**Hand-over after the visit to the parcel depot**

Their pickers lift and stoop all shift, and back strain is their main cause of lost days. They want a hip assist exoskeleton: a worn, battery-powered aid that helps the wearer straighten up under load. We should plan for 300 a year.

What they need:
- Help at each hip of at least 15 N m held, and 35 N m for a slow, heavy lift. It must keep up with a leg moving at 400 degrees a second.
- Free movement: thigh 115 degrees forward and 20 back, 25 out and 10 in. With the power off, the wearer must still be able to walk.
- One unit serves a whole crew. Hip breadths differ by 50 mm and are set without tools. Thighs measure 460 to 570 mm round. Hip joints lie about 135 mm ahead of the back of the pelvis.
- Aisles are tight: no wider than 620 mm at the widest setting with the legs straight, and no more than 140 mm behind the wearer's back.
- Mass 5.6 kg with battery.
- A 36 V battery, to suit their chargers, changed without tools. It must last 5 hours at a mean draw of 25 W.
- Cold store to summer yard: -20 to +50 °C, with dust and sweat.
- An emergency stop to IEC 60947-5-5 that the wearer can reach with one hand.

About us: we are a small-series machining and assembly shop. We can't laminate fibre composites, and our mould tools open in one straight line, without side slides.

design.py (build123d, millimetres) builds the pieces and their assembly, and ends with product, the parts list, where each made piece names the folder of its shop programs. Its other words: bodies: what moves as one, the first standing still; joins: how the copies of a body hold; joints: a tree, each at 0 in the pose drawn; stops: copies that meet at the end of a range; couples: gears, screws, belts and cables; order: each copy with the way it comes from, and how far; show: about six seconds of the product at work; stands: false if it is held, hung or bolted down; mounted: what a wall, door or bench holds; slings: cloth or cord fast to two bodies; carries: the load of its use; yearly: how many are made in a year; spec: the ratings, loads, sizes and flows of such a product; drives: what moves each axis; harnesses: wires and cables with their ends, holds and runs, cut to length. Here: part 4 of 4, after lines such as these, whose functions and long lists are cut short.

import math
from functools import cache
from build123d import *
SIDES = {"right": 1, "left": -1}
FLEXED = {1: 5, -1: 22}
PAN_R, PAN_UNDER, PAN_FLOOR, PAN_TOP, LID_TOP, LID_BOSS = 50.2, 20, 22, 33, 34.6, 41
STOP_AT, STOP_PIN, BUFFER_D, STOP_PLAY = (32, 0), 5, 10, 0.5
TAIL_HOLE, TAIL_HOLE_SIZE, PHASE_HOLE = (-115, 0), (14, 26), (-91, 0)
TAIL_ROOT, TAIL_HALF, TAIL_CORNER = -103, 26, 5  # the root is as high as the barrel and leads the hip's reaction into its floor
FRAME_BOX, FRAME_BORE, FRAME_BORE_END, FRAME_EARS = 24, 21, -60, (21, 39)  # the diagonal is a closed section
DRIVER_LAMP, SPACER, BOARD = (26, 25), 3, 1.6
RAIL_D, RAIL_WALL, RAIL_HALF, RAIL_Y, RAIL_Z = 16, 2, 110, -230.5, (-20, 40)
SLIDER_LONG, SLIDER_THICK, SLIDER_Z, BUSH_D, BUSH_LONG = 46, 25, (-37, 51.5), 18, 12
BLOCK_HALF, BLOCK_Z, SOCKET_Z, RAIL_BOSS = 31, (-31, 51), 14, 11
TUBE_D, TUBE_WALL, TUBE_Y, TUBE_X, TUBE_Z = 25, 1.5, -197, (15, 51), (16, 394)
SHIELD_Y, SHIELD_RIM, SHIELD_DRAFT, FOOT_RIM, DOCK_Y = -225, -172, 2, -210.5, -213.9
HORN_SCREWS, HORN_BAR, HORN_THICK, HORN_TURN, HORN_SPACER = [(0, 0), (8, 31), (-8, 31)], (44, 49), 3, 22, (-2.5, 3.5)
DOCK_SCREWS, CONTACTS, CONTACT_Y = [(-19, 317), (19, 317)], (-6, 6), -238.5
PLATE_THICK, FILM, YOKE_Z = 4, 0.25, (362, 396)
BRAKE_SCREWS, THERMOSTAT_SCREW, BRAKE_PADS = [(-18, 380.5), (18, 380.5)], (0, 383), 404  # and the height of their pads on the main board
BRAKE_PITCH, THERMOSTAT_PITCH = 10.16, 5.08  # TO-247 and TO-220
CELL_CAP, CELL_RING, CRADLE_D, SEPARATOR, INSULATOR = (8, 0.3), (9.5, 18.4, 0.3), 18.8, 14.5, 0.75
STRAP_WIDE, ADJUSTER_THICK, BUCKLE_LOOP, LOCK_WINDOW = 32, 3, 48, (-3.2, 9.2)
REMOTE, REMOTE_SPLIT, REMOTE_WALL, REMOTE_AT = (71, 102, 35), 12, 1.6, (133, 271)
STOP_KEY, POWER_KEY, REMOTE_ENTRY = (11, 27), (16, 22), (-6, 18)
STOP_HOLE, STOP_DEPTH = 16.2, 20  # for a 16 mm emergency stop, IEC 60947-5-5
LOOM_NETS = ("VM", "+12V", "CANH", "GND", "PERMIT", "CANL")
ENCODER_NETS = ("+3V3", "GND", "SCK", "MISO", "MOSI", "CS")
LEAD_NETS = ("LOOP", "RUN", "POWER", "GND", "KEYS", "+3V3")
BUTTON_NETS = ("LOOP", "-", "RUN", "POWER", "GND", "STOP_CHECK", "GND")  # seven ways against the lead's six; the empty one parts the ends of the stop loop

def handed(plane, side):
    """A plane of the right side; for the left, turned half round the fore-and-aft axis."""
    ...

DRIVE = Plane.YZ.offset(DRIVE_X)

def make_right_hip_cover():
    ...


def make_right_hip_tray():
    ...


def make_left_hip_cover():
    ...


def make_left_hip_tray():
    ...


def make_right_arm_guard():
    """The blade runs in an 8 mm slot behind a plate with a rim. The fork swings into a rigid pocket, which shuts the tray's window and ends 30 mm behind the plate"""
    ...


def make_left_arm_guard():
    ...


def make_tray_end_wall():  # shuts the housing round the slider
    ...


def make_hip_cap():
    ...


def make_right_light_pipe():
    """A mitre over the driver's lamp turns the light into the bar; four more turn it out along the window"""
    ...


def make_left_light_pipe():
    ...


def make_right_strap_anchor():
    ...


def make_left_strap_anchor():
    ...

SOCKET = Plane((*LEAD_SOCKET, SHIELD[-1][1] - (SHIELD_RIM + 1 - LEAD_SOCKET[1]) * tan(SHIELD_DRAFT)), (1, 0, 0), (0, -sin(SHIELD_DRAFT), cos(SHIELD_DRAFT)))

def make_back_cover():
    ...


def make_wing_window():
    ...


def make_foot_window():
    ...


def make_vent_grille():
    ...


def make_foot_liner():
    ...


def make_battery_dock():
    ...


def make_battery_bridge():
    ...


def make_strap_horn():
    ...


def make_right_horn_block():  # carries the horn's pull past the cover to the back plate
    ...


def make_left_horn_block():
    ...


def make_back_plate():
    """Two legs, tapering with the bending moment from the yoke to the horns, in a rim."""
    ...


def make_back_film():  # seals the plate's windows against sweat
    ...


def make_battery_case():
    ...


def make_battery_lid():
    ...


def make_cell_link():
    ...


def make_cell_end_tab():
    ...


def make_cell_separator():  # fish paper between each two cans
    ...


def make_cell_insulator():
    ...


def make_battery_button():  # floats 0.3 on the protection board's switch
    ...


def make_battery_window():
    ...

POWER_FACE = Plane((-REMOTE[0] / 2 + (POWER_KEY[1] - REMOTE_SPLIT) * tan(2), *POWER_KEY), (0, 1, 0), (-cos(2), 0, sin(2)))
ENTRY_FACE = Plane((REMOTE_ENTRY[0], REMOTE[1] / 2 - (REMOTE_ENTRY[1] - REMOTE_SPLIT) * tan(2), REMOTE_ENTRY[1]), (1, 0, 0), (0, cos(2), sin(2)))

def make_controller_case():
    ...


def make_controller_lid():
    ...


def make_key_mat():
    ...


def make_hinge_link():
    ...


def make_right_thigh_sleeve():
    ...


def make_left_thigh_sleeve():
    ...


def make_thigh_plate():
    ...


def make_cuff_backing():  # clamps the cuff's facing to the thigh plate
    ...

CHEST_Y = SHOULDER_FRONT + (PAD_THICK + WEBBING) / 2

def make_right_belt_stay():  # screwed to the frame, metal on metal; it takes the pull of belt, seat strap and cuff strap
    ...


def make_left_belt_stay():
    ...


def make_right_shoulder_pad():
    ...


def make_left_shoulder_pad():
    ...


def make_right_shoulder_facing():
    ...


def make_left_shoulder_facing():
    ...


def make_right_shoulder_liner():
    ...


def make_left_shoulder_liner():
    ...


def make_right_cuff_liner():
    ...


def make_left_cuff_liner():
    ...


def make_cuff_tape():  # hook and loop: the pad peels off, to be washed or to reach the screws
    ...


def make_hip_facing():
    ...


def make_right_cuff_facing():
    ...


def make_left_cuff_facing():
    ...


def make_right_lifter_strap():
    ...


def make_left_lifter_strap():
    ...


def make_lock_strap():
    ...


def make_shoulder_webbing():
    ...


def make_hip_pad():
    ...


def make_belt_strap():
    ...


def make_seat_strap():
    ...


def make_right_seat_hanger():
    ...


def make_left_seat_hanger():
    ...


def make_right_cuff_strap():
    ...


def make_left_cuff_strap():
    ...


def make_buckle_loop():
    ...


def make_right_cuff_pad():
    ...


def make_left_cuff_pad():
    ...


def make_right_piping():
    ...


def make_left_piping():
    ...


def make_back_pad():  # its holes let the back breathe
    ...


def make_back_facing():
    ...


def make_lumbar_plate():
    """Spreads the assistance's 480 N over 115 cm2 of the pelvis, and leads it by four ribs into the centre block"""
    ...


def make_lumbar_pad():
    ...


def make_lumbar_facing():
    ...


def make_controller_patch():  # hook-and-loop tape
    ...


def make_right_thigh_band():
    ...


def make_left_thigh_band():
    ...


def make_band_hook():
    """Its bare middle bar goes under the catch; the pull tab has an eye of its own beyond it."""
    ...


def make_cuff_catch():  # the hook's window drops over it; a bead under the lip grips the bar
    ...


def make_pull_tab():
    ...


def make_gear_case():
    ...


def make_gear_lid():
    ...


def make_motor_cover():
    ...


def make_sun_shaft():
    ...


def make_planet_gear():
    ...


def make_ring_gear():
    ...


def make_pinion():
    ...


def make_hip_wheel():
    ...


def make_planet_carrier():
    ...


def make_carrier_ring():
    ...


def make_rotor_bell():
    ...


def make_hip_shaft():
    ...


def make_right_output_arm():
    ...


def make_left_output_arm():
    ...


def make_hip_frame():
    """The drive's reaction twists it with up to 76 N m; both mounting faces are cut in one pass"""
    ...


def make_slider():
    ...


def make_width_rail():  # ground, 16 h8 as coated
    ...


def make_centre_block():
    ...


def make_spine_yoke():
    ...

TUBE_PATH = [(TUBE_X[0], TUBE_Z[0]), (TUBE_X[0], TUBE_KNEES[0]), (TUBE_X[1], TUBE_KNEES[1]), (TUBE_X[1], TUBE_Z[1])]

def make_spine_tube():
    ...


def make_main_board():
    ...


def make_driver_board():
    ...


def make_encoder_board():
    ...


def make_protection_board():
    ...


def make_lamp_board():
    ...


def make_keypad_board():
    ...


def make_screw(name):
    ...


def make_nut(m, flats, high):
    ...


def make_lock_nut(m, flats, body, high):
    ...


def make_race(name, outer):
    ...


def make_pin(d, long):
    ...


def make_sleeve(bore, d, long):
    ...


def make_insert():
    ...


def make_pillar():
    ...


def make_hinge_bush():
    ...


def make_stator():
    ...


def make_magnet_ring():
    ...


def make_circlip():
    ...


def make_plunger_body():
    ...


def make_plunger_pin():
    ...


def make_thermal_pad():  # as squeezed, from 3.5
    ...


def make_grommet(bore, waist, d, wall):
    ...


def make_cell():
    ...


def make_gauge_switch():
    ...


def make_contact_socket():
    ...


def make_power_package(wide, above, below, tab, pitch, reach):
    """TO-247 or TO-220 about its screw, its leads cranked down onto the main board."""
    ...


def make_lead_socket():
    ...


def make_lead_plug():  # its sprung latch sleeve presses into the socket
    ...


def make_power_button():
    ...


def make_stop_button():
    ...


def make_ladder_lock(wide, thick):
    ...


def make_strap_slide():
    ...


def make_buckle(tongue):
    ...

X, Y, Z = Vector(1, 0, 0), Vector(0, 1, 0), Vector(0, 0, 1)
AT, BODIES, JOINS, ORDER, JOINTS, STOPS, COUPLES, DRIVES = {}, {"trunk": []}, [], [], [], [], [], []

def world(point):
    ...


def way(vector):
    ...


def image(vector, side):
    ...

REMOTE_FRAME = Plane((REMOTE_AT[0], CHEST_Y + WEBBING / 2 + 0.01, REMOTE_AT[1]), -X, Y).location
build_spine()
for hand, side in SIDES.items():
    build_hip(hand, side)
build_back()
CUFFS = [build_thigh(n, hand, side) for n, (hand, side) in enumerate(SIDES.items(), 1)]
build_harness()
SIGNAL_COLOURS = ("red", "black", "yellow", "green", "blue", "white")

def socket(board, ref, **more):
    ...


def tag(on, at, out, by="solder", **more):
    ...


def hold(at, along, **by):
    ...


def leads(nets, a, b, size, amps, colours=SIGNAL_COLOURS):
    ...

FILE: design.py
def hip_wiring(n, hand, side):
    drive, driver = handed(DRIVE, side), f"Driver board-{n}"

    def on_side(*points):
        return [world(image(p, side)) for p in points]

    def in_drive(*points):
        return [world(drive.from_local_coords(p)) for p in points]

    def encoder(name, board, ref, tape, on, before, after, along=Y):
        return {"name": f"{hand.title()} {name} encoder", "after": driver,
                "ends": {"sensor": socket(f"Encoder board-{board}", "J1"), "driver": socket(driver, ref, keyed="by reach and colour")},
                "holds": {"tape": hold(drive.from_local_coords(tape), along, by="tape", on=on)},
                "runs": [["sensor", CUT_TO[name][0], *in_drive(*before), "tape", CUT_TO[name][1], *in_drive(*after), "driver"]],
                "wires": leads([*ENCODER_NETS[:-1], f"CS>CS_{name.upper()}"], "sensor", "driver", "AWG28 PTFE", 0.03)}

    sizes = ["AWG18 PTFE red", "AWG26 PTFE orange", "AWG26 PTFE yellow", "AWG18 PTFE black", "AWG26 PTFE white", "AWG26 PTFE green"]
    loom = {"name": f"{hand.title()} loom", "after": f"@{hand} hip",
            "ends": {"main": socket("Main board-1", f"J{n + 1}", keyed="by reach"), "driver": socket(driver, "J1")},
            "holds": {"top": hold((side * TUBE_X[1], TUBE_Y, YOKE_Z[1]), Z, by=f"Loom grommet-{2 * n}", after=f"Loom grommet-{2 * n}"),
                      "foot": hold((side * TUBE_X[0], TUBE_Y, SOCKET_Z), Z, by=f"Loom grommet-{2 * n - 1}", after=f"Loom grommet-{2 * n - 1}"),
                      "frame": hold((side * 103, -206, FRAME_BOX / 2 + 3), X, tie=f"Hip frame-{n}")},
            "runs": [["main", CUT_TO["loom"][0], *on_side((35, -205, 447), (46, -203, 424)), "top"],
                     {"via": ["top", CUT_TO["loom"][1], *on_side(*((x, TUBE_Y, z) for x, z in TUBE_PATH[2:0:-1])), "foot"], "cover": "twisted"},
                     ["foot", CUT_TO["loom"][2], *on_side((20, -199, -5), (34, -203, -13), (52, -203, -28), (66, -203, -15), (70, -203, 8), (84, -204, 17)), "frame",  # the width slide's loop
                      CUT_TO["loom"][3], *on_side((118, -208, 18), (124, -222, 20), (114, -230, 14), (110, -223, 3)), "driver"]],
            "wires": [[{"+12V": "+12V>STANDBY", "VM": f"VM_{n}>VM"}.get(net, net), f"main.{pin}", f"driver.{pin}", size, 4.5 if "18" in size else 0.15] for pin, (net, size) in enumerate(zip(LOOM_NETS, sizes), 1)]}
    motor = {"name": f"{hand.title()} motor leads", "after": driver,
             "ends": {"motor": tag(f"Motor stator-{n}", drive.from_local_coords((*PHASE_HOLE, 14.7)), drive.z_dir, "lead", row=way(drive.y_dir), pitch=2.35), "driver": socket(driver, "J2", fitted_in_place=True)},
             "runs": [["motor", CUT_TO["motor"], *in_drive((-94, 0, 24), (-104, 0, 25), (-122, 0, 19)), "driver"]],
             "wires": leads("UVW", "motor", "driver", "AWG18 silicone", 5, ("yellow", "green", "blue"))}
    return [loom, motor,
            encoder("hip", 2 * n - 1, "J3", (-90, 16, PAN_UNDER + 1.5), f"Gear case-{n}", [(-42, 6, 39), (-56, 16, 38), (-70, 22, 32)], [(TAIL_ROOT - 3, 15, PAN_UNDER + 2), (-118, 14, 15), (-134, 14, 6)]),
            encoder("rotor", 2 * n, "J4", (-128, -FRAME_BOX / 2 - 1.5, -13), f"Hip frame-{n}", [(-102, -4, -13), (-110, -14.5, -13)], [(-148, -15, -8)])]


CUT_TO = {"loom": (75, 388, 160, 80), "motor": 72, "hip": (72, 74), "rotor": (48, 42), "battery": (120, 28), "lamp": 145, "socket": 85,
          "lead": (262, 112, 85, 50), "buttons": (17, 31, 38)}  # free lengths
ENTRY, POWER_TAIL = Plane(REMOTE_FRAME * ENTRY_FACE.location), Plane(REMOTE_FRAME * POWER_FACE.offset(-14).location)
LEAD_Y = CHEST_Y + 1.6
BUTTON_PINS = [(pin, net) for pin, net in enumerate(BUTTON_NETS, 1) if net != "-"]
HARNESSES = [
    *(harness for n, (hand, side) in enumerate(SIDES.items(), 1) for harness in hip_wiring(n, hand, side)),
    {"name": "Battery leads", "after": "Main board-1",
     "ends": {"main": socket("Main board-1", "J1"), **{pole: tag(f"Contact pin-{n}", (x, CONTACT_Y + 0.8, 325), (0, 0.8, -0.6)) for n, (pole, x) in enumerate(zip(("minus", "plus"), CONTACTS), 1)}},
     "holds": {"fork": hold((0, DOCK_Y + 1, 317), Y)},
     "runs": [["main", CUT_TO["battery"][0], world((0, -205, 398)), world((10, -200, 365)), world((0, -199, 328)), "fork"], ["fork", CUT_TO["battery"][1], "minus"], ["fork", CUT_TO["battery"][1], "plus"]],
     "wires": [["GND", "main.1", "minus.1", "AWG16 silicone black", 10], ["BAT", "main.2", "plus.1", "AWG16 silicone red", 10]]},
    {"name": "Foot lamp leads", "after": "Main board-1",
     "ends": {"main": socket("Main board-1", "J5"), "lamp": socket("Lamp board-1", "J1", out=way(Y))},
     "runs": [{"via": ["main", CUT_TO["lamp"], world((-19, -193, 400)), world((-12, -199, 355)), world((-14, -201, 304)), "lamp"], "cover": "twisted"}],
     "wires": leads(("+12V", "LAMP_LOW"), "main", "lamp", "AWG26 PTFE", 0.02)},
    {"name": "Socket leads", "after": "Main board-1",
     "ends": {"main": socket("Main board-1", "J4"), "socket": tag("Lead socket-1", SOCKET.offset(-14).origin, -SOCKET.z_dir, row=way(X), pitch=1.2)},
     "runs": [["main", CUT_TO["socket"], world((24, -198, 474)), world((14, -201, 488)), world((30, -194, 503)), "socket"]],
     "wires": leads(LEAD_NETS, "main", "socket", "AWG28 PTFE", 0.02)},
    {"name": "Controller lead",
     "ends": {"plug": tag("Lead socket-1", SOCKET.offset(44).origin, SOCKET.z_dir, "push-pull 6", drawn="Lead plug-1"),
              "keypad": socket("Keypad board-1", "J1", after="Lead grommet-1", fitted_in_place=True)},
     "holds": {"shoulder": hold((120, LEAD_Y, 510), Z, by="tape", on="Right shoulder facing-1"), "chest": hold((130, LEAD_Y, 400), Z, by="tape", on="Right shoulder facing-1"),  # elastic loops
               "entry": hold(ENTRY.origin, ENTRY.z_dir, by="Lead grommet-1", after="Lead grommet-1")},
     "runs": [["plug", CUT_TO["lead"][0], *map(world, [(44, -183, 607), (60, -173, 623), (83, -155, 627), (108, -130, 618), (122, -96, 596)]), "shoulder", CUT_TO["lead"][1], "chest",
               CUT_TO["lead"][2], "entry", CUT_TO["lead"][3], "keypad"]],
     "cables": [{"kind": "6x0.14 red cable", "d": 4.5, "from": "plug", "to": "keypad",
                 "cores": [[net, str(pin), str(pin), colour, 0.02] for pin, (net, colour) in enumerate(zip(LEAD_NETS, SIGNAL_COLOURS), 1)]}]},
    {"name": "Button leads", "after": "Lead grommet-1",
     "ends": {"keypad": socket("Keypad board-1", "J2"), "stop": tag("Stop button-1", (REMOTE_FRAME * Pos(*STOP_KEY, REMOTE[2] - STOP_DEPTH)).position, -Y, row=way(Z), pitch=3.6),
              "power": tag("Power button-1", POWER_TAIL.origin, -POWER_TAIL.z_dir, row=way(Z), pitch=3)},
     "holds": {"fork": hold((REMOTE_FRAME * Pos(6, 14, 17)).position, Y)},
     "runs": [["keypad", CUT_TO["buttons"][0], "fork"], ["fork", CUT_TO["buttons"][1], world((REMOTE_FRAME * Pos(8, 20, 7)).position), "stop"],
              ["fork", CUT_TO["buttons"][2], world((REMOTE_FRAME * Pos(-3, 15, 8)).position), world((REMOTE_FRAME * Pos(-11, 16, 15)).position), "power"]],
     "wires": [[net, f"keypad.{pin}", to, f"AWG28 PTFE {colour}", 0.02]
               for (pin, net), to, colour in zip(BUTTON_PINS, ("stop.1", "stop.2", "power.1", "power.2", "stop.3", "stop.4"), SIGNAL_COLOURS)]},
]


# ---------------------------------------------------------------- parts list

MADE = {  # material, finish
    "Right hip cover": ("PA6", "#85868a plastic"),
    "Left hip cover": ("PA6", "#85868a plastic"),
    "Right hip tray": ("PA6", "#85868a plastic"),
    "Left hip tray": ("PA6", "#85868a plastic"),
    "Hip cap": ("PA12", "black plastic"),
    "Right arm guard": ("PA12", "black plastic"),
    "Left arm guard": ("PA12", "black plastic"),
    "Tray end wall": ("ABS", "black plastic"),
    "Right light pipe": ("resin", "#45f060 plastic"),
    "Left light pipe": ("resin", "#45f060 plastic"),
    "Right strap anchor": ("PA12", "black plastic"),
    "Left strap anchor": ("PA12", "black plastic"),
    "Back cover": ("PA6", "#85868a plastic"),
    "Wing window": ("resin", "#45f060 plastic"),
    "Foot window": ("PETG", "#45f060 plastic"),
    "Vent grille": ("PA12", "black plastic"),
    "Foot liner": ("PA12", "black plastic"),
    "Battery dock": ("PA12", "#2b2d35 plastic"),
    "Battery bridge": ("PA12", "#383a42 plastic"),
    "Strap horn": ("aluminium 7075-T6", "#4a4a50 paint"),
    "Right horn block": ("PA12", "black plastic"),
    "Left horn block": ("PA12", "black plastic"),
    "Back plate": ("aluminium 7075-T6", "black paint"),
    "Back film": ("PET", "black plastic"),
    "Battery case": ("PC-ABS V0", "#2b2d35 plastic"),
    "Battery lid": ("PC-ABS V0", "#2b2d35 plastic"),
    "Cell link": ("copper", "copper"),
    "Cell end tab": ("copper", "copper"),
    "Cell insulator": ("card", "card"),
    "Cell separator": ("card", "card"),
    "Battery button": ("PA12", "#3f7fc0 plastic"),
    "Battery window": ("resin", "#45f060 plastic"),
    "Controller case": ("PC-ABS", "#2b2d35 plastic"),
    "Controller lid": ("PC-ABS", "#85868a plastic"),
    "Key mat": ("silicone", "black rubber"),
    "Hinge link": ("aluminium 7075-T6", "aluminium"),
    "Right thigh sleeve": ("PA12", "#404046 plastic"),
    "Left thigh sleeve": ("PA12", "#404046 plastic"),
    "Thigh plate": ("aluminium 7075-T6", "black paint"),
    "Cuff backing": ("aluminium 5052-H32", "aluminium"),
    "Right belt stay": ("aluminium 7075-T6", "black paint"),
    "Left belt stay": ("aluminium 7075-T6", "black paint"),
    "Lumbar plate": ("PA12", "black plastic"),
    "Right shoulder pad": ("foam", "#17171b fabric"),
    "Left shoulder pad": ("foam", "#17171b fabric"),
    "Hip pad": ("foam", "#17171b fabric"),
    "Right cuff pad": ("foam", "#17171b fabric"),
    "Left cuff pad": ("foam", "#17171b fabric"),
    "Back pad": ("foam", "#17171b fabric"),
    "Lumbar pad": ("foam", "#17171b fabric"),
    "Right shoulder facing": ("fabric", "#17171b fabric"),
    "Left shoulder facing": ("fabric", "#17171b fabric"),
    "Hip facing": ("fabric", "#17171b fabric"),
    "Right cuff facing": ("fabric", "#17171b fabric"),
    "Left cuff facing": ("fabric", "#17171b fabric"),
    "Back facing": ("fabric", "#17171b fabric"),
    "Lumbar facing": ("fabric", "#17171b fabric"),
    "Right shoulder liner": ("fabric", "#17171b fabric"),
    "Left shoulder liner": ("fabric", "#17171b fabric"),
    "Right cuff liner": ("fabric", "#17171b fabric"),
    "Left cuff liner": ("fabric", "#17171b fabric"),
    "Cuff tape": ("fabric", "#17171b fabric"),
    "Seat strap": ("fabric", "#17171b fabric"),
    "Right lifter strap": ("fabric", "#17171b fabric"),
    "Left lifter strap": ("fabric", "#17171b fabric"),
    "Lock strap": ("fabric", "#17171b fabric"),
    "Shoulder webbing": ("fabric", "#17171b fabric"),
    "Belt strap": ("fabric", "#17171b fabric"),
    "Right seat hanger": ("fabric", "#17171b fabric"),
    "Left seat hanger": ("fabric", "#17171b fabric"),
    "Right cuff strap": ("fabric", "#17171b fabric"),
    "Left cuff strap": ("fabric", "#17171b fabric"),
    "Buckle loop": ("fabric", "#17171b fabric"),
    "Controller patch": ("fabric", "#17171b fabric"),
    "Right thigh band": ("fabric", "#17171b fabric"),
    "Left thigh band": ("fabric", "#17171b fabric"),
    "Pull tab": ("fabric", "#b8202a fabric"),
    "Gear case": ("aluminium 6061-T6", "aluminium"),
    "Gear lid": ("aluminium 6061-T6", "aluminium"),
    "Motor cover": ("aluminium 6061-T6", "aluminium"),
    "Sun shaft": ("case-hardening steel 16MnCr5", "steel"),
    "Planet gear": ("case-hardening steel 16MnCr5", "steel"),
    "Ring gear": ("alloy steel 42CrMo4", "steel"),
    "Pinion": ("case-hardening steel 16MnCr5", "steel"),
    "Hip wheel": ("case-hardening steel 16MnCr5", "steel"),
    "Planet carrier": ("alloy steel 42CrMo4", "steel"),
    "Carrier ring": ("steel C45", "steel"),
    "Rotor bell": ("aluminium 7075-T6", "aluminium"),
    "Hip shaft": ("aluminium 7075-T6", "aluminium"),
    "Right output arm": ("aluminium 7075-T6", "black paint"),
    "Left output arm": ("aluminium 7075-T6", "black paint"),
    "Hip frame": ("aluminium 6061-T6", "aluminium"),
    "Slider": ("aluminium 6061-T6", "aluminium"),
    "Width rail": ("aluminium 7075-T6", "aluminium"),
    "Centre block": ("aluminium 6061-T6", "black paint"),
    "Spine yoke": ("aluminium 6061-T6", "black paint"),
    "Spine tube": ("aluminium 6061-T6", "#26262a paint"),
    "Main board": ("FR4", "green plastic"),
    "Driver board": ("FR4", "green plastic"),
    "Encoder board": ("FR4", "green plastic"),
    "Lamp board": ("FR4", "green plastic"),
    "Keypad board": ("FR4", "green plastic"),
    "Protection board": ("FR4", "green plastic"),
}
STANDARD = {
    "Case screw, thread lock": "ISO4762 M2.5x8",
    "Cap screw, thread lock": "ISO7380 M2.5x16",
    "Encoder screw, thread lock": "ISO7045 M2x5",
    "Wheel screw, thread lock": "ISO7380 M4x6",
    "Arm screw, thread lock": "ISO10642 M6x35",
    "Frame screw, thread lock": "ISO7380 M5x14",
    "Yoke bolt, thread lock": "ISO7380 M5x20",
    "Anchor screw, thread lock": "ISO7380 M4x12",
    "Screw M5x12, thread lock": "ISO7380 M5x12",
    "Screw M4x8, thread lock": "ISO7380 M4x8",
    "Screw M3x6, thread lock": "ISO7380 M3x6",
    "Screw M3x8, thread lock": "ISO7380 M3x8",
    "Driver screw, thread lock": "ISO7380 M3x10",
    "Screw M3x14, thread lock": "ISO7380 M3x14",
    "Screw M3x12": "ISO7380 M3x12",
    "Tapping screw 2.9": "TAPPING 2.9x9.5",
    "Tapping screw 2.2": "TAPPING 2.2x6.5",
    "Lock nut M3": "ISO10511 M3",
    "Insert M3": "INSERT M3x4",
    "Lid dowel": "ISO2338 3x8",
    "Rail pin": "ISO2338 4x22",
    "Bearing 6805 outer": "BEARING 6805",
    "Bearing 6805 inner": "BEARING 6805",
    "Bearing 6803 outer": "BEARING 6803",
    "Bearing 6803 inner": "BEARING 6803",
    "Bearing 6802 outer": "BEARING 6802",
    "Bearing 6802 inner": "BEARING 6802",
    "Bearing 688 outer": "BEARING 688",
    "Bearing 688 inner": "BEARING 688",
    "Bearing 686 outer": "BEARING 686",
    "Bearing 686 inner": "BEARING 686",
    "Bearing 684 outer": "BEARING 684",
    "Bearing 684 inner": "BEARING 684",
}


def thread(male, d, pitch, start, end):
    return {"male": male, "d": d, "pitch": pitch, "from": [0, 0, start], "to": [0, 0, end]}


UNITS = {  # as ordered, material, finish, grams, thread
    "Motor stator": ("frameless outer-rotor brushless motor 36 V 250 W, 36 slots 21 pole pairs, 1.0 N m rated 2.4 N m peak", "steel", "copper", 112),
    "Motor rotor": ("frameless outer-rotor brushless motor 36 V 250 W, 36 slots 21 pole pairs, 1.0 N m rated 2.4 N m peak", "steel", "steel", 40),
    "Needle cage": ("needle roller cage K4x7x7", "steel", "steel", 0.5),
    "Stop pin": ("hardened and ground dowel pin DIN 6325 5 x 26", "bearing steel 100Cr6", "steel", 4),
    "Planet pin": ("hardened and ground dowel pin DIN 6325 4 x 14", "bearing steel 100Cr6", "steel", 1.4),
    "Hinge pin": ("hardened and ground dowel pin DIN 6325 8 x 36", "bearing steel 100Cr6", "steel", 14),
    "Encoder magnet": ("diametric magnet 6 x 2.5", "steel", "nickel", 0.5),
    "Lip seal": ("lip seal G25x32x4", "rubber NBR", "black rubber", 3),
    "Stop buffer": ("buffer sleeve 5 x 10 x 10, 90 Shore A", "TPU", "black rubber", 0.7),
    "Hinge bush": ("steel-backed PTFE flanged bush 8 x 10 x 9.5, flange 15", "steel", "steel", 2.6),
    "Slide bush": ("plain bush 16 x 18 x 12", "acetal (POM)", "#d8cf9a plastic", 1),
    "Circlip": ("circlip DIN 471 16 x 1", "spring steel", "blackened steel", 0.8),
    "Plunger body": ("spring index plunger M8 with thread lock, 12 AF, knob 11, pin 4, stroke 5", "steel", "blackened steel", 5, thread(True, 8, 1.25, 0, 8)),
    "Plunger pin": ("spring index plunger M8 with thread lock, 12 AF, knob 11, pin 4, stroke 5", "steel", "black plastic", 4),
    "Spacer": ("spacer 3.2 x 6 x 3", "aluminium 6061-T6", "aluminium", 0.2),
    "Horn spacer": ("spacer 3.2 x 6 x 6", "aluminium 6061-T6", "aluminium", 0.3),
    "Anchor pillar": ("hexagon standoff M4 x 45, male and female, 7 AF, with thread lock", "aluminium 6061-T6", "aluminium", 5.2, thread(True, 4, 0.7, 0, -6), thread(False, 4, 0.7, 45, 37)),
    "Thermal pad": ("thermal pad 30 x 24 x 3.5, 5 W/mK", "silicone", "#7f9fc0 rubber", 5.5),
    "Loom grommet": ("split cable grommet for a 20 mm hole", "rubber EPDM", "black rubber", 2),
    "Lead grommet": ("strain relief grommet for a 7 mm hole", "rubber EPDM", "black rubber", 0.5),
    "Cell": ("lithium-ion cell 18650, flat top, 3.6 V 3.5 Ah, 10 A", "steel", "#3a8f5a plastic", 47),
    "Cell ring": ("self-adhesive fish-paper insulating ring 9.5 x 18.4 x 0.3", "card", "card", 0.06),
    "Contact pin": ("battery contact pin 3 x 17, gold plated, knurled, 20 A", "brass C360", "brass", 1),
    "Contact socket": ("spring contact socket for a 3 mm pin, surface mount, gold plated, 20 A", "brass C360", "brass", 0.9),
    "Gauge switch": ("tactile switch 6 x 6 x 4.3, surface mount, 12 V 50 mA", "PA6", "black plastic", 0.2),
    "Brake resistor": ("thick-film power resistor TO-247, 12 ohm 100 W, insulated base", "bakelite", "black plastic", 3.5),
    "Thermostat": ("bimetal thermostat TO-220, opens at 70 C, 48 V 0.5 A, insulated tab", "bakelite", "black plastic", 2),
    "Lead socket": ("push-pull panel socket 0B, 6 pins", "brass C360", "nickel", 5, thread(True, 9, 0.5, 0, -14)),
    "Socket nut": ("panel nut M9 x 0.5", "brass C360", "nickel", 0.7, thread(False, 9, 0.5, 0, 2)),
    "Lead plug": ("push-pull plug 0B, 6 pins, with bend relief", "brass C360", "nickel", 11),
    "Stop button": ("emergency stop push button 16 mm, short body, 30 mm mushroom, latching, two normally closed contacts, 24 V 1 A", "PA6", "red plastic", 12, thread(True, 16, 1, 0, -10)),
    "Stop button nut": ("panel nut M16 x 1", "PA6", "black plastic", 0.6, thread(False, 16, 1, 0, 4)),
    "Power button": ("push button, normally open, 50 V 0.2 A", "PA6", "#3f7fc0 plastic", 3, thread(True, 7, 0.75, 0, -14)),
    "Button nut": ("panel nut M7 x 0.75", "brass C360", "nickel", 0.5, thread(False, 7, 0.75, 0, 2)),
    "Right piping": ("piping cord 6 mm, by the metre", "fabric", "#d2382c fabric", 9),
    "Left piping": ("piping cord 6 mm, by the metre", "fabric", "#d2382c fabric", 9),
    "Band hook": ("sew-on frame of a hook fastener, 34 mm, for 70 mm band, with tab eye", "acetal (POM)", "black plastic", 3.8),
    "Cuff catch": ("sew-on hook of a hook fastener, 30 mm", "acetal (POM)", "black plastic", 1.8),
    "Ladder lock": ("ladder lock for 25 mm webbing", "acetal (POM)", "black plastic", 5),
    "Strap adjuster": ("ladder lock for 32 mm webbing", "acetal (POM)", "black plastic", 4),
    "Strap slide": ("strap slide for 32 mm webbing", "acetal (POM)", "black plastic", 3),
    "Buckle socket": ("socket of a dual-adjust side-release buckle for 38 mm webbing", "acetal (POM)", "black plastic", 12),
    "Buckle tongue": ("tongue of a dual-adjust side-release buckle for 38 mm webbing", "acetal (POM)", "black plastic", 9),
}

if __name__ == "__main__":
    assembly = Compound(children=[
        *[at * make_right_hip_cover() for at in AT["Right hip cover"]],  # Right hip cover
        *[at * make_left_hip_cover() for at in AT["Left hip cover"]],  # Left hip cover
        *[at * make_right_hip_tray() for at in AT["Right hip tray"]],  # Right hip tray
        *[at * make_left_hip_tray() for at in AT["Left hip tray"]],  # Left hip tray
        *[at * make_hip_cap() for at in AT["Hip cap"]],  # Hip cap
        *[at * make_right_arm_guard() for at in AT["Right arm guard"]],  # Right arm guard
        *[at * make_left_arm_guard() for at in AT["Left arm guard"]],  # Left arm guard
        *[at * make_tray_end_wall() for at in AT["Tray end wall"]],  # Tray end wall
        *[at * make_right_light_pipe() for at in AT["Right light pipe"]],  # Right light pipe
        *[at * make_left_light_pipe() for at in AT["Left light pipe"]],  # Left light pipe
        *[at * make_right_strap_anchor() for at in AT["Right strap anchor"]],  # Right strap anchor
        *[at * make_left_strap_anchor() for at in AT["Left strap anchor"]],  # Left strap anchor
        *[at * make_back_cover() for at in AT["Back cover"]],  # Back cover
        *[at * make_wing_window() for at in AT["Wing window"]],  # Wing window
        *[at * make_foot_window() for at in AT["Foot window"]],  # Foot window
        *[at * make_vent_grille() for at in AT["Vent grille"]],  # Vent grille
        *[at * make_foot_liner() for at in AT["Foot liner"]],  # Foot liner
        *[at * make_battery_dock() for at in AT["Battery dock"]],  # Battery dock
        *[at * make_battery_bridge() for at in AT["Battery bridge"]],  # Battery bridge
        *[at * make_strap_horn() for at in AT["Strap horn"]],  # Strap horn
        *[at * make_right_horn_block() for at in AT["Right horn block"]],  # Right horn block
        *[at * make_left_horn_block() for at in AT["Left horn block"]],  # Left horn block
        *[at * make_back_plate() for at in AT["Back plate"]],  # Back plate
        *[at * make_back_film() for at in AT["Back film"]],  # Back film
        *[at * make_battery_case() for at in AT["Battery case"]],  # Battery case
        *[at * make_battery_lid() for at in AT["Battery lid"]],  # Battery lid
        *[at * make_cell_link() for at in AT["Cell link"]],  # Cell link
        *[at * make_cell_end_tab() for at in AT["Cell end tab"]],  # Cell end tab
        *[at * make_cell_insulator() for at in AT["Cell insulator"]],  # Cell insulator
        *[at * make_cell_separator() for at in AT["Cell separator"]],  # Cell separator
        *[at * make_battery_button() for at in AT["Battery button"]],  # Battery button
        *[at * make_battery_window() for at in AT["Battery window"]],  # Battery window
        *[at * make_controller_case() for at in AT["Controller case"]],  # Controller case
        *[at * make_controller_lid() for at in AT["Controller lid"]],  # Controller lid
        *[at * make_key_mat() for at in AT["Key mat"]],  # Key mat
        *[at * make_hinge_link() for at in AT["Hinge link"]],  # Hinge link
        *[at * make_right_thigh_sleeve() for at in AT["Right thigh sleeve"]],  # Right thigh sleeve
        *[at * make_left_thigh_sleeve() for at in AT["Left thigh sleeve"]],  # Left thigh sleeve
        *[at * make_thigh_plate() for at in AT["Thigh plate"]],  # Thigh plate
        *[at * make_cuff_backing() for at in AT["Cuff backing"]],  # Cuff backing
        *[at * make_right_belt_stay() for at in AT["Right belt stay"]],  # Right belt stay
        *[at * make_left_belt_stay() for at in AT["Left belt stay"]],  # Left belt stay
        *[at * make_lumbar_plate() for at in AT["Lumbar plate"]],  # Lumbar plate
        *[at * make_right_shoulder_pad() for at in AT["Right shoulder pad"]],  # Right shoulder pad
        *[at * make_left_shoulder_pad() for at in AT["Left shoulder pad"]],  # Left shoulder pad
        *[at * make_hip_pad() for at in AT["Hip pad"]],  # Hip pad
        *[at * make_right_cuff_pad() for at in AT["Right cuff pad"]],  # Right cuff pad
        *[at * make_left_cuff_pad() for at in AT["Left cuff pad"]],  # Left cuff pad
        *[at * make_back_pad() for at in AT["Back pad"]],  # Back pad
        *[at * make_lumbar_pad() for at in AT["Lumbar pad"]],  # Lumbar pad
        *[at * make_right_shoulder_facing() for at in AT["Right shoulder facing"]],  # Right shoulder facing
        *[at * make_left_shoulder_facing() for at in AT["Left shoulder facing"]],  # Left shoulder facing
        *[at * make_hip_facing() for at in AT["Hip facing"]],  # Hip facing
        *[at * make_right_cuff_facing() for at in AT["Right cuff facing"]],  # Right cuff facing
        *[at * make_left_cuff_facing() for at in AT["Left cuff facing"]],  # Left cuff facing
        *[at * make_back_facing() for at in AT["Back facing"]],  # Back facing
        *[at * make_lumbar_facing() for at in AT["Lumbar facing"]],  # Lumbar facing
        *[at * make_right_shoulder_liner() for at in AT["Right shoulder liner"]],  # Right shoulder liner
        *[at * make_left_shoulder_liner() for at in AT["Left shoulder liner"]],  # Left shoulder liner
        *[at * make_right_cuff_liner() for at in AT["Right cuff liner"]],  # Right cuff liner
        *[at * make_left_cuff_liner() for at in AT["Left cuff liner"]],  # Left cuff liner
        *[at * make_cuff_tape() for at in AT["Cuff tape"]],  # Cuff tape
        *[at * make_seat_strap() for at in AT["Seat strap"]],  # Seat strap
        *[at * make_right_lifter_strap() for at in AT["Right lifter strap"]],  # Right lifter strap
        *[at * make_left_lifter_strap() for at in AT["Left lifter strap"]],  # Left lifter strap
        *[at * make_lock_strap() for at in AT["Lock strap"]],  # Lock strap
        *[at * make_shoulder_webbing() for at in AT["Shoulder webbing"]],  # Shoulder webbing
        *[at * make_belt_strap() for at in AT["Belt strap"]],  # Belt strap
        *[at * make_right_seat_hanger() for at in AT["Right seat hanger"]],  # Right seat hanger
        *[at * make_left_seat_hanger() for at in AT["Left seat hanger"]],  # Left seat hanger
        *[at * make_right_cuff_strap() for at in AT["Right cuff strap"]],  # Right cuff strap
        *[at * make_left_cuff_strap() for at in AT["Left cuff strap"]],  # Left cuff strap
        *[at * make_buckle_loop() for at in AT["Buckle loop"]],  # Buckle loop
        *[at * make_controller_patch() for at in AT["Controller patch"]],  # Controller patch
        *[at * make_right_thigh_band() for at in AT["Right thigh band"]],  # Right thigh band
        *[at * make_left_thigh_band() for at in AT["Left thigh band"]],  # Left thigh band
        *[at * make_pull_tab() for at in AT["Pull tab"]],  # Pull tab
        *[at * make_gear_case() for at in AT["Gear case"]],  # Gear case
        *[at * make_gear_lid() for at in AT["Gear lid"]],  # Gear lid
        *[at * make_motor_cover() for at in AT["Motor cover"]],  # Motor cover
        *[at * make_sun_shaft() for at in AT["Sun shaft"]],  # Sun shaft
        *[at * make_planet_gear() for at in AT["Planet gear"]],  # Planet gear
        *[at * make_ring_gear() for at in AT["Ring gear"]],  # Ring gear
        *[at * make_pinion() for at in AT["Pinion"]],  # Pinion
        *[at * make_hip_wheel() for at in AT["Hip wheel"]],  # Hip wheel
        *[at * make_planet_carrier() for at in AT["Planet carrier"]],  # Planet carrier
        *[at * make_carrier_ring() for at in AT["Carrier ring"]],  # Carrier ring
        *[at * make_rotor_bell() for at in AT["Rotor bell"]],  # Rotor bell
        *[at * make_hip_shaft() for at in AT["Hip shaft"]],  # Hip shaft
        *[at * make_right_output_arm() for at in AT["Right output arm"]],  # Right output arm
        *[at * make_left_output_arm() for at in AT["Left output arm"]],  # Left output arm
        *[at * make_hip_frame() for at in AT["Hip frame"]],  # Hip frame
        *[at * make_slider() for at in AT["Slider"]],  # Slider
        *[at * make_width_rail() for at in AT["Width rail"]],  # Width rail
        *[at * make_centre_block() for at in AT["Centre block"]],  # Centre block
        *[at * make_spine_yoke() for at in AT["Spine yoke"]],  # Spine yoke
        *[at * make_spine_tube() for at in AT["Spine tube"]],  # Spine tube
        *[at * make_main_board() for at in AT["Main board"]],  # Main board
        *[at * make_driver_board() for at in AT["Driver board"]],  # Driver board
        *[at * make_encoder_board() for at in AT["Encoder board"]],  # Encoder board
        *[at * make_lamp_board() for at in AT["Lamp board"]],  # Lamp board
        *[at * make_keypad_board() for at in AT["Keypad board"]],  # Keypad board
        *[at * make_protection_board() for at in AT["Protection board"]],  # Protection board
        *[at * make_screw("ISO4762 M2.5x8") for at in AT["Case screw, thread lock"]],  # Case screw, thread lock
        *[at * make_screw("ISO7380 M2.5x16") for at in AT["Cap screw, thread lock"]],  # Cap screw, thread lock
        *[at * make_screw("ISO7045 M2x5") for at in AT["Encoder screw, thread lock"]],  # Encoder screw, thread lock
        *[at * make_screw("ISO7380 M4x6") for at in AT["Wheel screw, thread lock"]],  # Wheel screw, thread lock
        *[at * make_screw("ISO10642 M6x35") for at in AT["Arm screw, thread lock"]],  # Arm screw, thread lock
        *[at * make_screw("ISO7380 M5x14") for at in AT["Frame screw, thread lock"]],  # Frame screw, thread lock
        *[at * make_screw("ISO7380 M5x20") for at in AT["Yoke bolt, thread lock"]],  # Yoke bolt, thread lock
        *[at * make_screw("ISO7380 M4x12") for at in AT["Anchor screw, thread lock"]],  # Anchor screw, thread lock

        *[at * make_screw("ISO7380 M5x12") for at in AT["Screw M5x12, thread lock"]],  # Screw M5x12, thread lock
        *[at * make_screw("ISO7380 M4x8") for at in AT["Screw M4x8, thread lock"]],  # Screw M4x8, thread lock
        *[at * make_screw("ISO7380 M3x6") for at in AT["Screw M3x6, thread lock"]],  # Screw M3x6, thread lock
        *[at * make_screw("ISO7380 M3x8") for at in AT["Screw M3x8, thread lock"]],  # Screw M3x8, thread lock
        *[at * make_screw("ISO7380 M3x10") for at in AT["Driver screw, thread lock"]],  # Driver screw, thread lock
        *[at * make_screw("ISO7380 M3x14") for at in AT["Screw M3x14, thread lock"]],  # Screw M3x14, thread lock
        *[at * make_screw("ISO7380 M3x12") for at in AT["Screw M3x12"]],  # Screw M3x12
        *[at * make_screw("TAPPING 2.9x9.5") for at in AT["Tapping screw 2.9"]],  # Tapping screw 2.9
        *[at * make_screw("TAPPING 2.2x6.5") for at in AT["Tapping screw 2.2"]],  # Tapping screw 2.2
        *[at * make_lock_nut(3, 5.5, 2.4, 4) for at in AT["Lock nut M3"]],  # Lock nut M3
        *[at * make_insert() for at in AT["Insert M3"]],  # Insert M3
        *[at * make_pin(3, 8) for at in AT["Lid dowel"]],  # Lid dowel
        *[at * make_pin(4, 22) for at in AT["Rail pin"]],  # Rail pin
        *[at * make_race("6805", True) for at in AT["Bearing 6805 outer"]],  # Bearing 6805 outer
        *[at * make_race("6805", False) for at in AT["Bearing 6805 inner"]],  # Bearing 6805 inner
        *[at * make_race("6803", True) for at in AT["Bearing 6803 outer"]],  # Bearing 6803 outer
        *[at * make_race("6803", False) for at in AT["Bearing 6803 inner"]],  # Bearing 6803 inner
        *[at * make_race("6802", True) for at in AT["Bearing 6802 outer"]],  # Bearing 6802 outer
        *[at * make_race("6802", False) for at in AT["Bearing 6802 inner"]],  # Bearing 6802 inner
        *[at * make_race("688", True) for at in AT["Bearing 688 outer"]],  # Bearing 688 outer
        *[at * make_race("688", False) for at in AT["Bearing 688 inner"]],  # Bearing 688 inner
        *[at * make_race("686", True) for at in AT["Bearing 686 outer"]],  # Bearing 686 outer
        *[at * make_race("686", False) for at in AT["Bearing 686 inner"]],  # Bearing 686 inner
        *[at * make_race("684", True) for at in AT["Bearing 684 outer"]],  # Bearing 684 outer
        *[at * make_race("684", False) for at in AT["Bearing 684 inner"]],  # Bearing 684 inner
        *[at * make_stator() for at in AT["Motor stator"]],  # Motor stator
        *[at * make_magnet_ring() for at in AT["Motor rotor"]],  # Motor rotor
        *[at * make_sleeve(4.04, 7, 7) for at in AT["Needle cage"]],  # Needle cage
        *[at * make_pin(5, 26) for at in AT["Stop pin"]],  # Stop pin
        *[at * make_pin(4, 14) for at in AT["Planet pin"]],  # Planet pin
        *[at * make_pin(8, 36) for at in AT["Hinge pin"]],  # Hinge pin
        *[at * make_pin(6, 2.5) for at in AT["Encoder magnet"]],  # Encoder magnet
        *[at * make_sleeve(25, 32, 4) for at in AT["Lip seal"]],  # Lip seal
        *[at * make_sleeve(STOP_PIN, BUFFER_D, 10) for at in AT["Stop buffer"]],  # Stop buffer
        *[at * make_hinge_bush() for at in AT["Hinge bush"]],  # Hinge bush
        *[at * make_sleeve(RAIL_D + 0.1, BUSH_D, BUSH_LONG) for at in AT["Slide bush"]],  # Slide bush
        *[at * make_circlip() for at in AT["Circlip"]],  # Circlip
        *[at * make_plunger_body() for at in AT["Plunger body"]],  # Plunger body
        *[at * make_plunger_pin() for at in AT["Plunger pin"]],  # Plunger pin
        *[at * make_sleeve(3.2, 6, SPACER) for at in AT["Spacer"]],  # Spacer
        *[at * make_sleeve(3.2, 6, HORN_SPACER[1] - HORN_SPACER[0]) for at in AT["Horn spacer"]],  # Horn spacer
        *[at * make_pillar() for at in AT["Anchor pillar"]],  # Anchor pillar
        *[at * make_thermal_pad() for at in AT["Thermal pad"]],  # Thermal pad
        *[at * make_grommet(4.8, 20, 21.8, 2) for at in AT["Loom grommet"]],  # Loom grommet
        *[at * make_grommet(4.5, 7, 9, REMOTE_WALL) for at in AT["Lead grommet"]],  # Lead grommet
        *[at * make_cell() for at in AT["Cell"]],  # Cell
        *[at * make_sleeve(*CELL_RING) for at in AT["Cell ring"]],  # Cell ring
        *[at * make_pin(3, 17) for at in AT["Contact pin"]],  # Contact pin
        *[at * make_contact_socket() for at in AT["Contact socket"]],  # Contact socket
        *[at * make_gauge_switch() for at in AT["Gauge switch"]],  # Gauge switch
        *[at * make_power_package(15.8, 5.3, 15.4, 5, BRAKE_PITCH, BRAKE_PADS - BRAKE_SCREWS[0][1]) for at in AT["Brake resistor"]],  # Brake resistor
        *[at * make_power_package(10, 2.8, 12.7, 1.3, THERMOSTAT_PITCH, BRAKE_PADS - THERMOSTAT_SCREW[1]) for at in AT["Thermostat"]],  # Thermostat
        *[at * make_lead_socket() for at in AT["Lead socket"]],  # Lead socket
        *[at * make_nut(9, 11, 2) for at in AT["Socket nut"]],  # Socket nut
        *[at * make_lead_plug() for at in AT["Lead plug"]],  # Lead plug
        *[at * make_stop_button() for at in AT["Stop button"]],  # Stop button
        *[at * make_nut(16, 19, 4) for at in AT["Stop button nut"]],  # Stop button nut
        *[at * make_power_button() for at in AT["Power button"]],  # Power button
        *[at * make_nut(7, 9, 2) for at in AT["Button nut"]],  # Button nut
        *[at * make_right_piping() for at in AT["Right piping"]],  # Right piping
        *[at * make_left_piping() for at in AT["Left piping"]],  # Left piping
        *[at * make_band_hook() for at in AT["Band hook"]],  # Band hook
        *[at * make_cuff_catch() for at in AT["Cuff catch"]],  # Cuff catch
        *[at * make_ladder_lock(25, 5.2) for at in AT["Ladder lock"]],  # Ladder lock
        *[at * make_ladder_lock(STRAP_WIDE, ADJUSTER_THICK) for at in AT["Strap adjuster"]],  # Strap adjuster
        *[at * make_strap_slide() for at in AT["Strap slide"]],  # Strap slide
        *[at * make_buckle(False) for at in AT["Buckle socket"]],  # Buckle socket
        *[at * make_buckle(True) for at in AT["Buckle tongue"]],  # Buckle tongue
    ])

product = {
    "name": "Hip assist exoskeleton",
    "yearly": 300,
    "pieces": {
        **{name: {"folder": name.lower().replace(" ", "_"), "material": material, "finish": finish} for name, (material, finish) in MADE.items()},
        **{name: {"bought": bought} for name, bought in STANDARD.items()},
        **{name: {"bought": bought, "material": material, "finish": finish, "grams": grams, "threads": threads} for name, (bought, material, finish, grams, *threads) in UNITS.items()},
    },
    "bodies": BODIES,
    "joins": JOINS,
    "joints": JOINTS,
    "stops": STOPS,
    "couples": COUPLES,
    "drives": DRIVES,
    "slings": [["Shoulder webbing-1", "trunk", "right hip unit"], ["Shoulder webbing-2", "trunk", "left hip unit"], ["Seat strap-1", "right hip unit", "left hip unit"]],
    "harnesses": HARNESSES,
    "order": ORDER,
    "show": [
        {"move": {"right hip": 100 - FLEXED[1], "left hip": 100 - FLEXED[-1]}, "seconds": 1.4},
        {"move": {"right hip": 0, "left hip": FLEXED[1] - FLEXED[-1]}, "seconds": 1.4},
        {"move": {"right hip": 35, "left hip": -22}, "seconds": 0.7},
        {"move": {"right hip": -5, "left hip": 18}, "seconds": 0.9},
        {"move": {"right hip": 0, "left hip": 0, "right abduction": 15, "left abduction": 15}, "seconds": 0.8},
        {"move": {"right abduction": 0, "left abduction": 0}, "seconds": 0.8},
    ],
    "carries": [{"on": [plate], "newtons": 160, "way": way(ahead)} for plate, ahead in CUFFS],  # peak torque at each cuff
    "stands": False,
    "mounted": ["Back plate-1"],  # held by the wearer through belt, straps and cuffs
    "spec": {"grams": 5600, "volts": 36, "watts": 25, "run_hours": 5, "celsius": [-20, 50]},
}
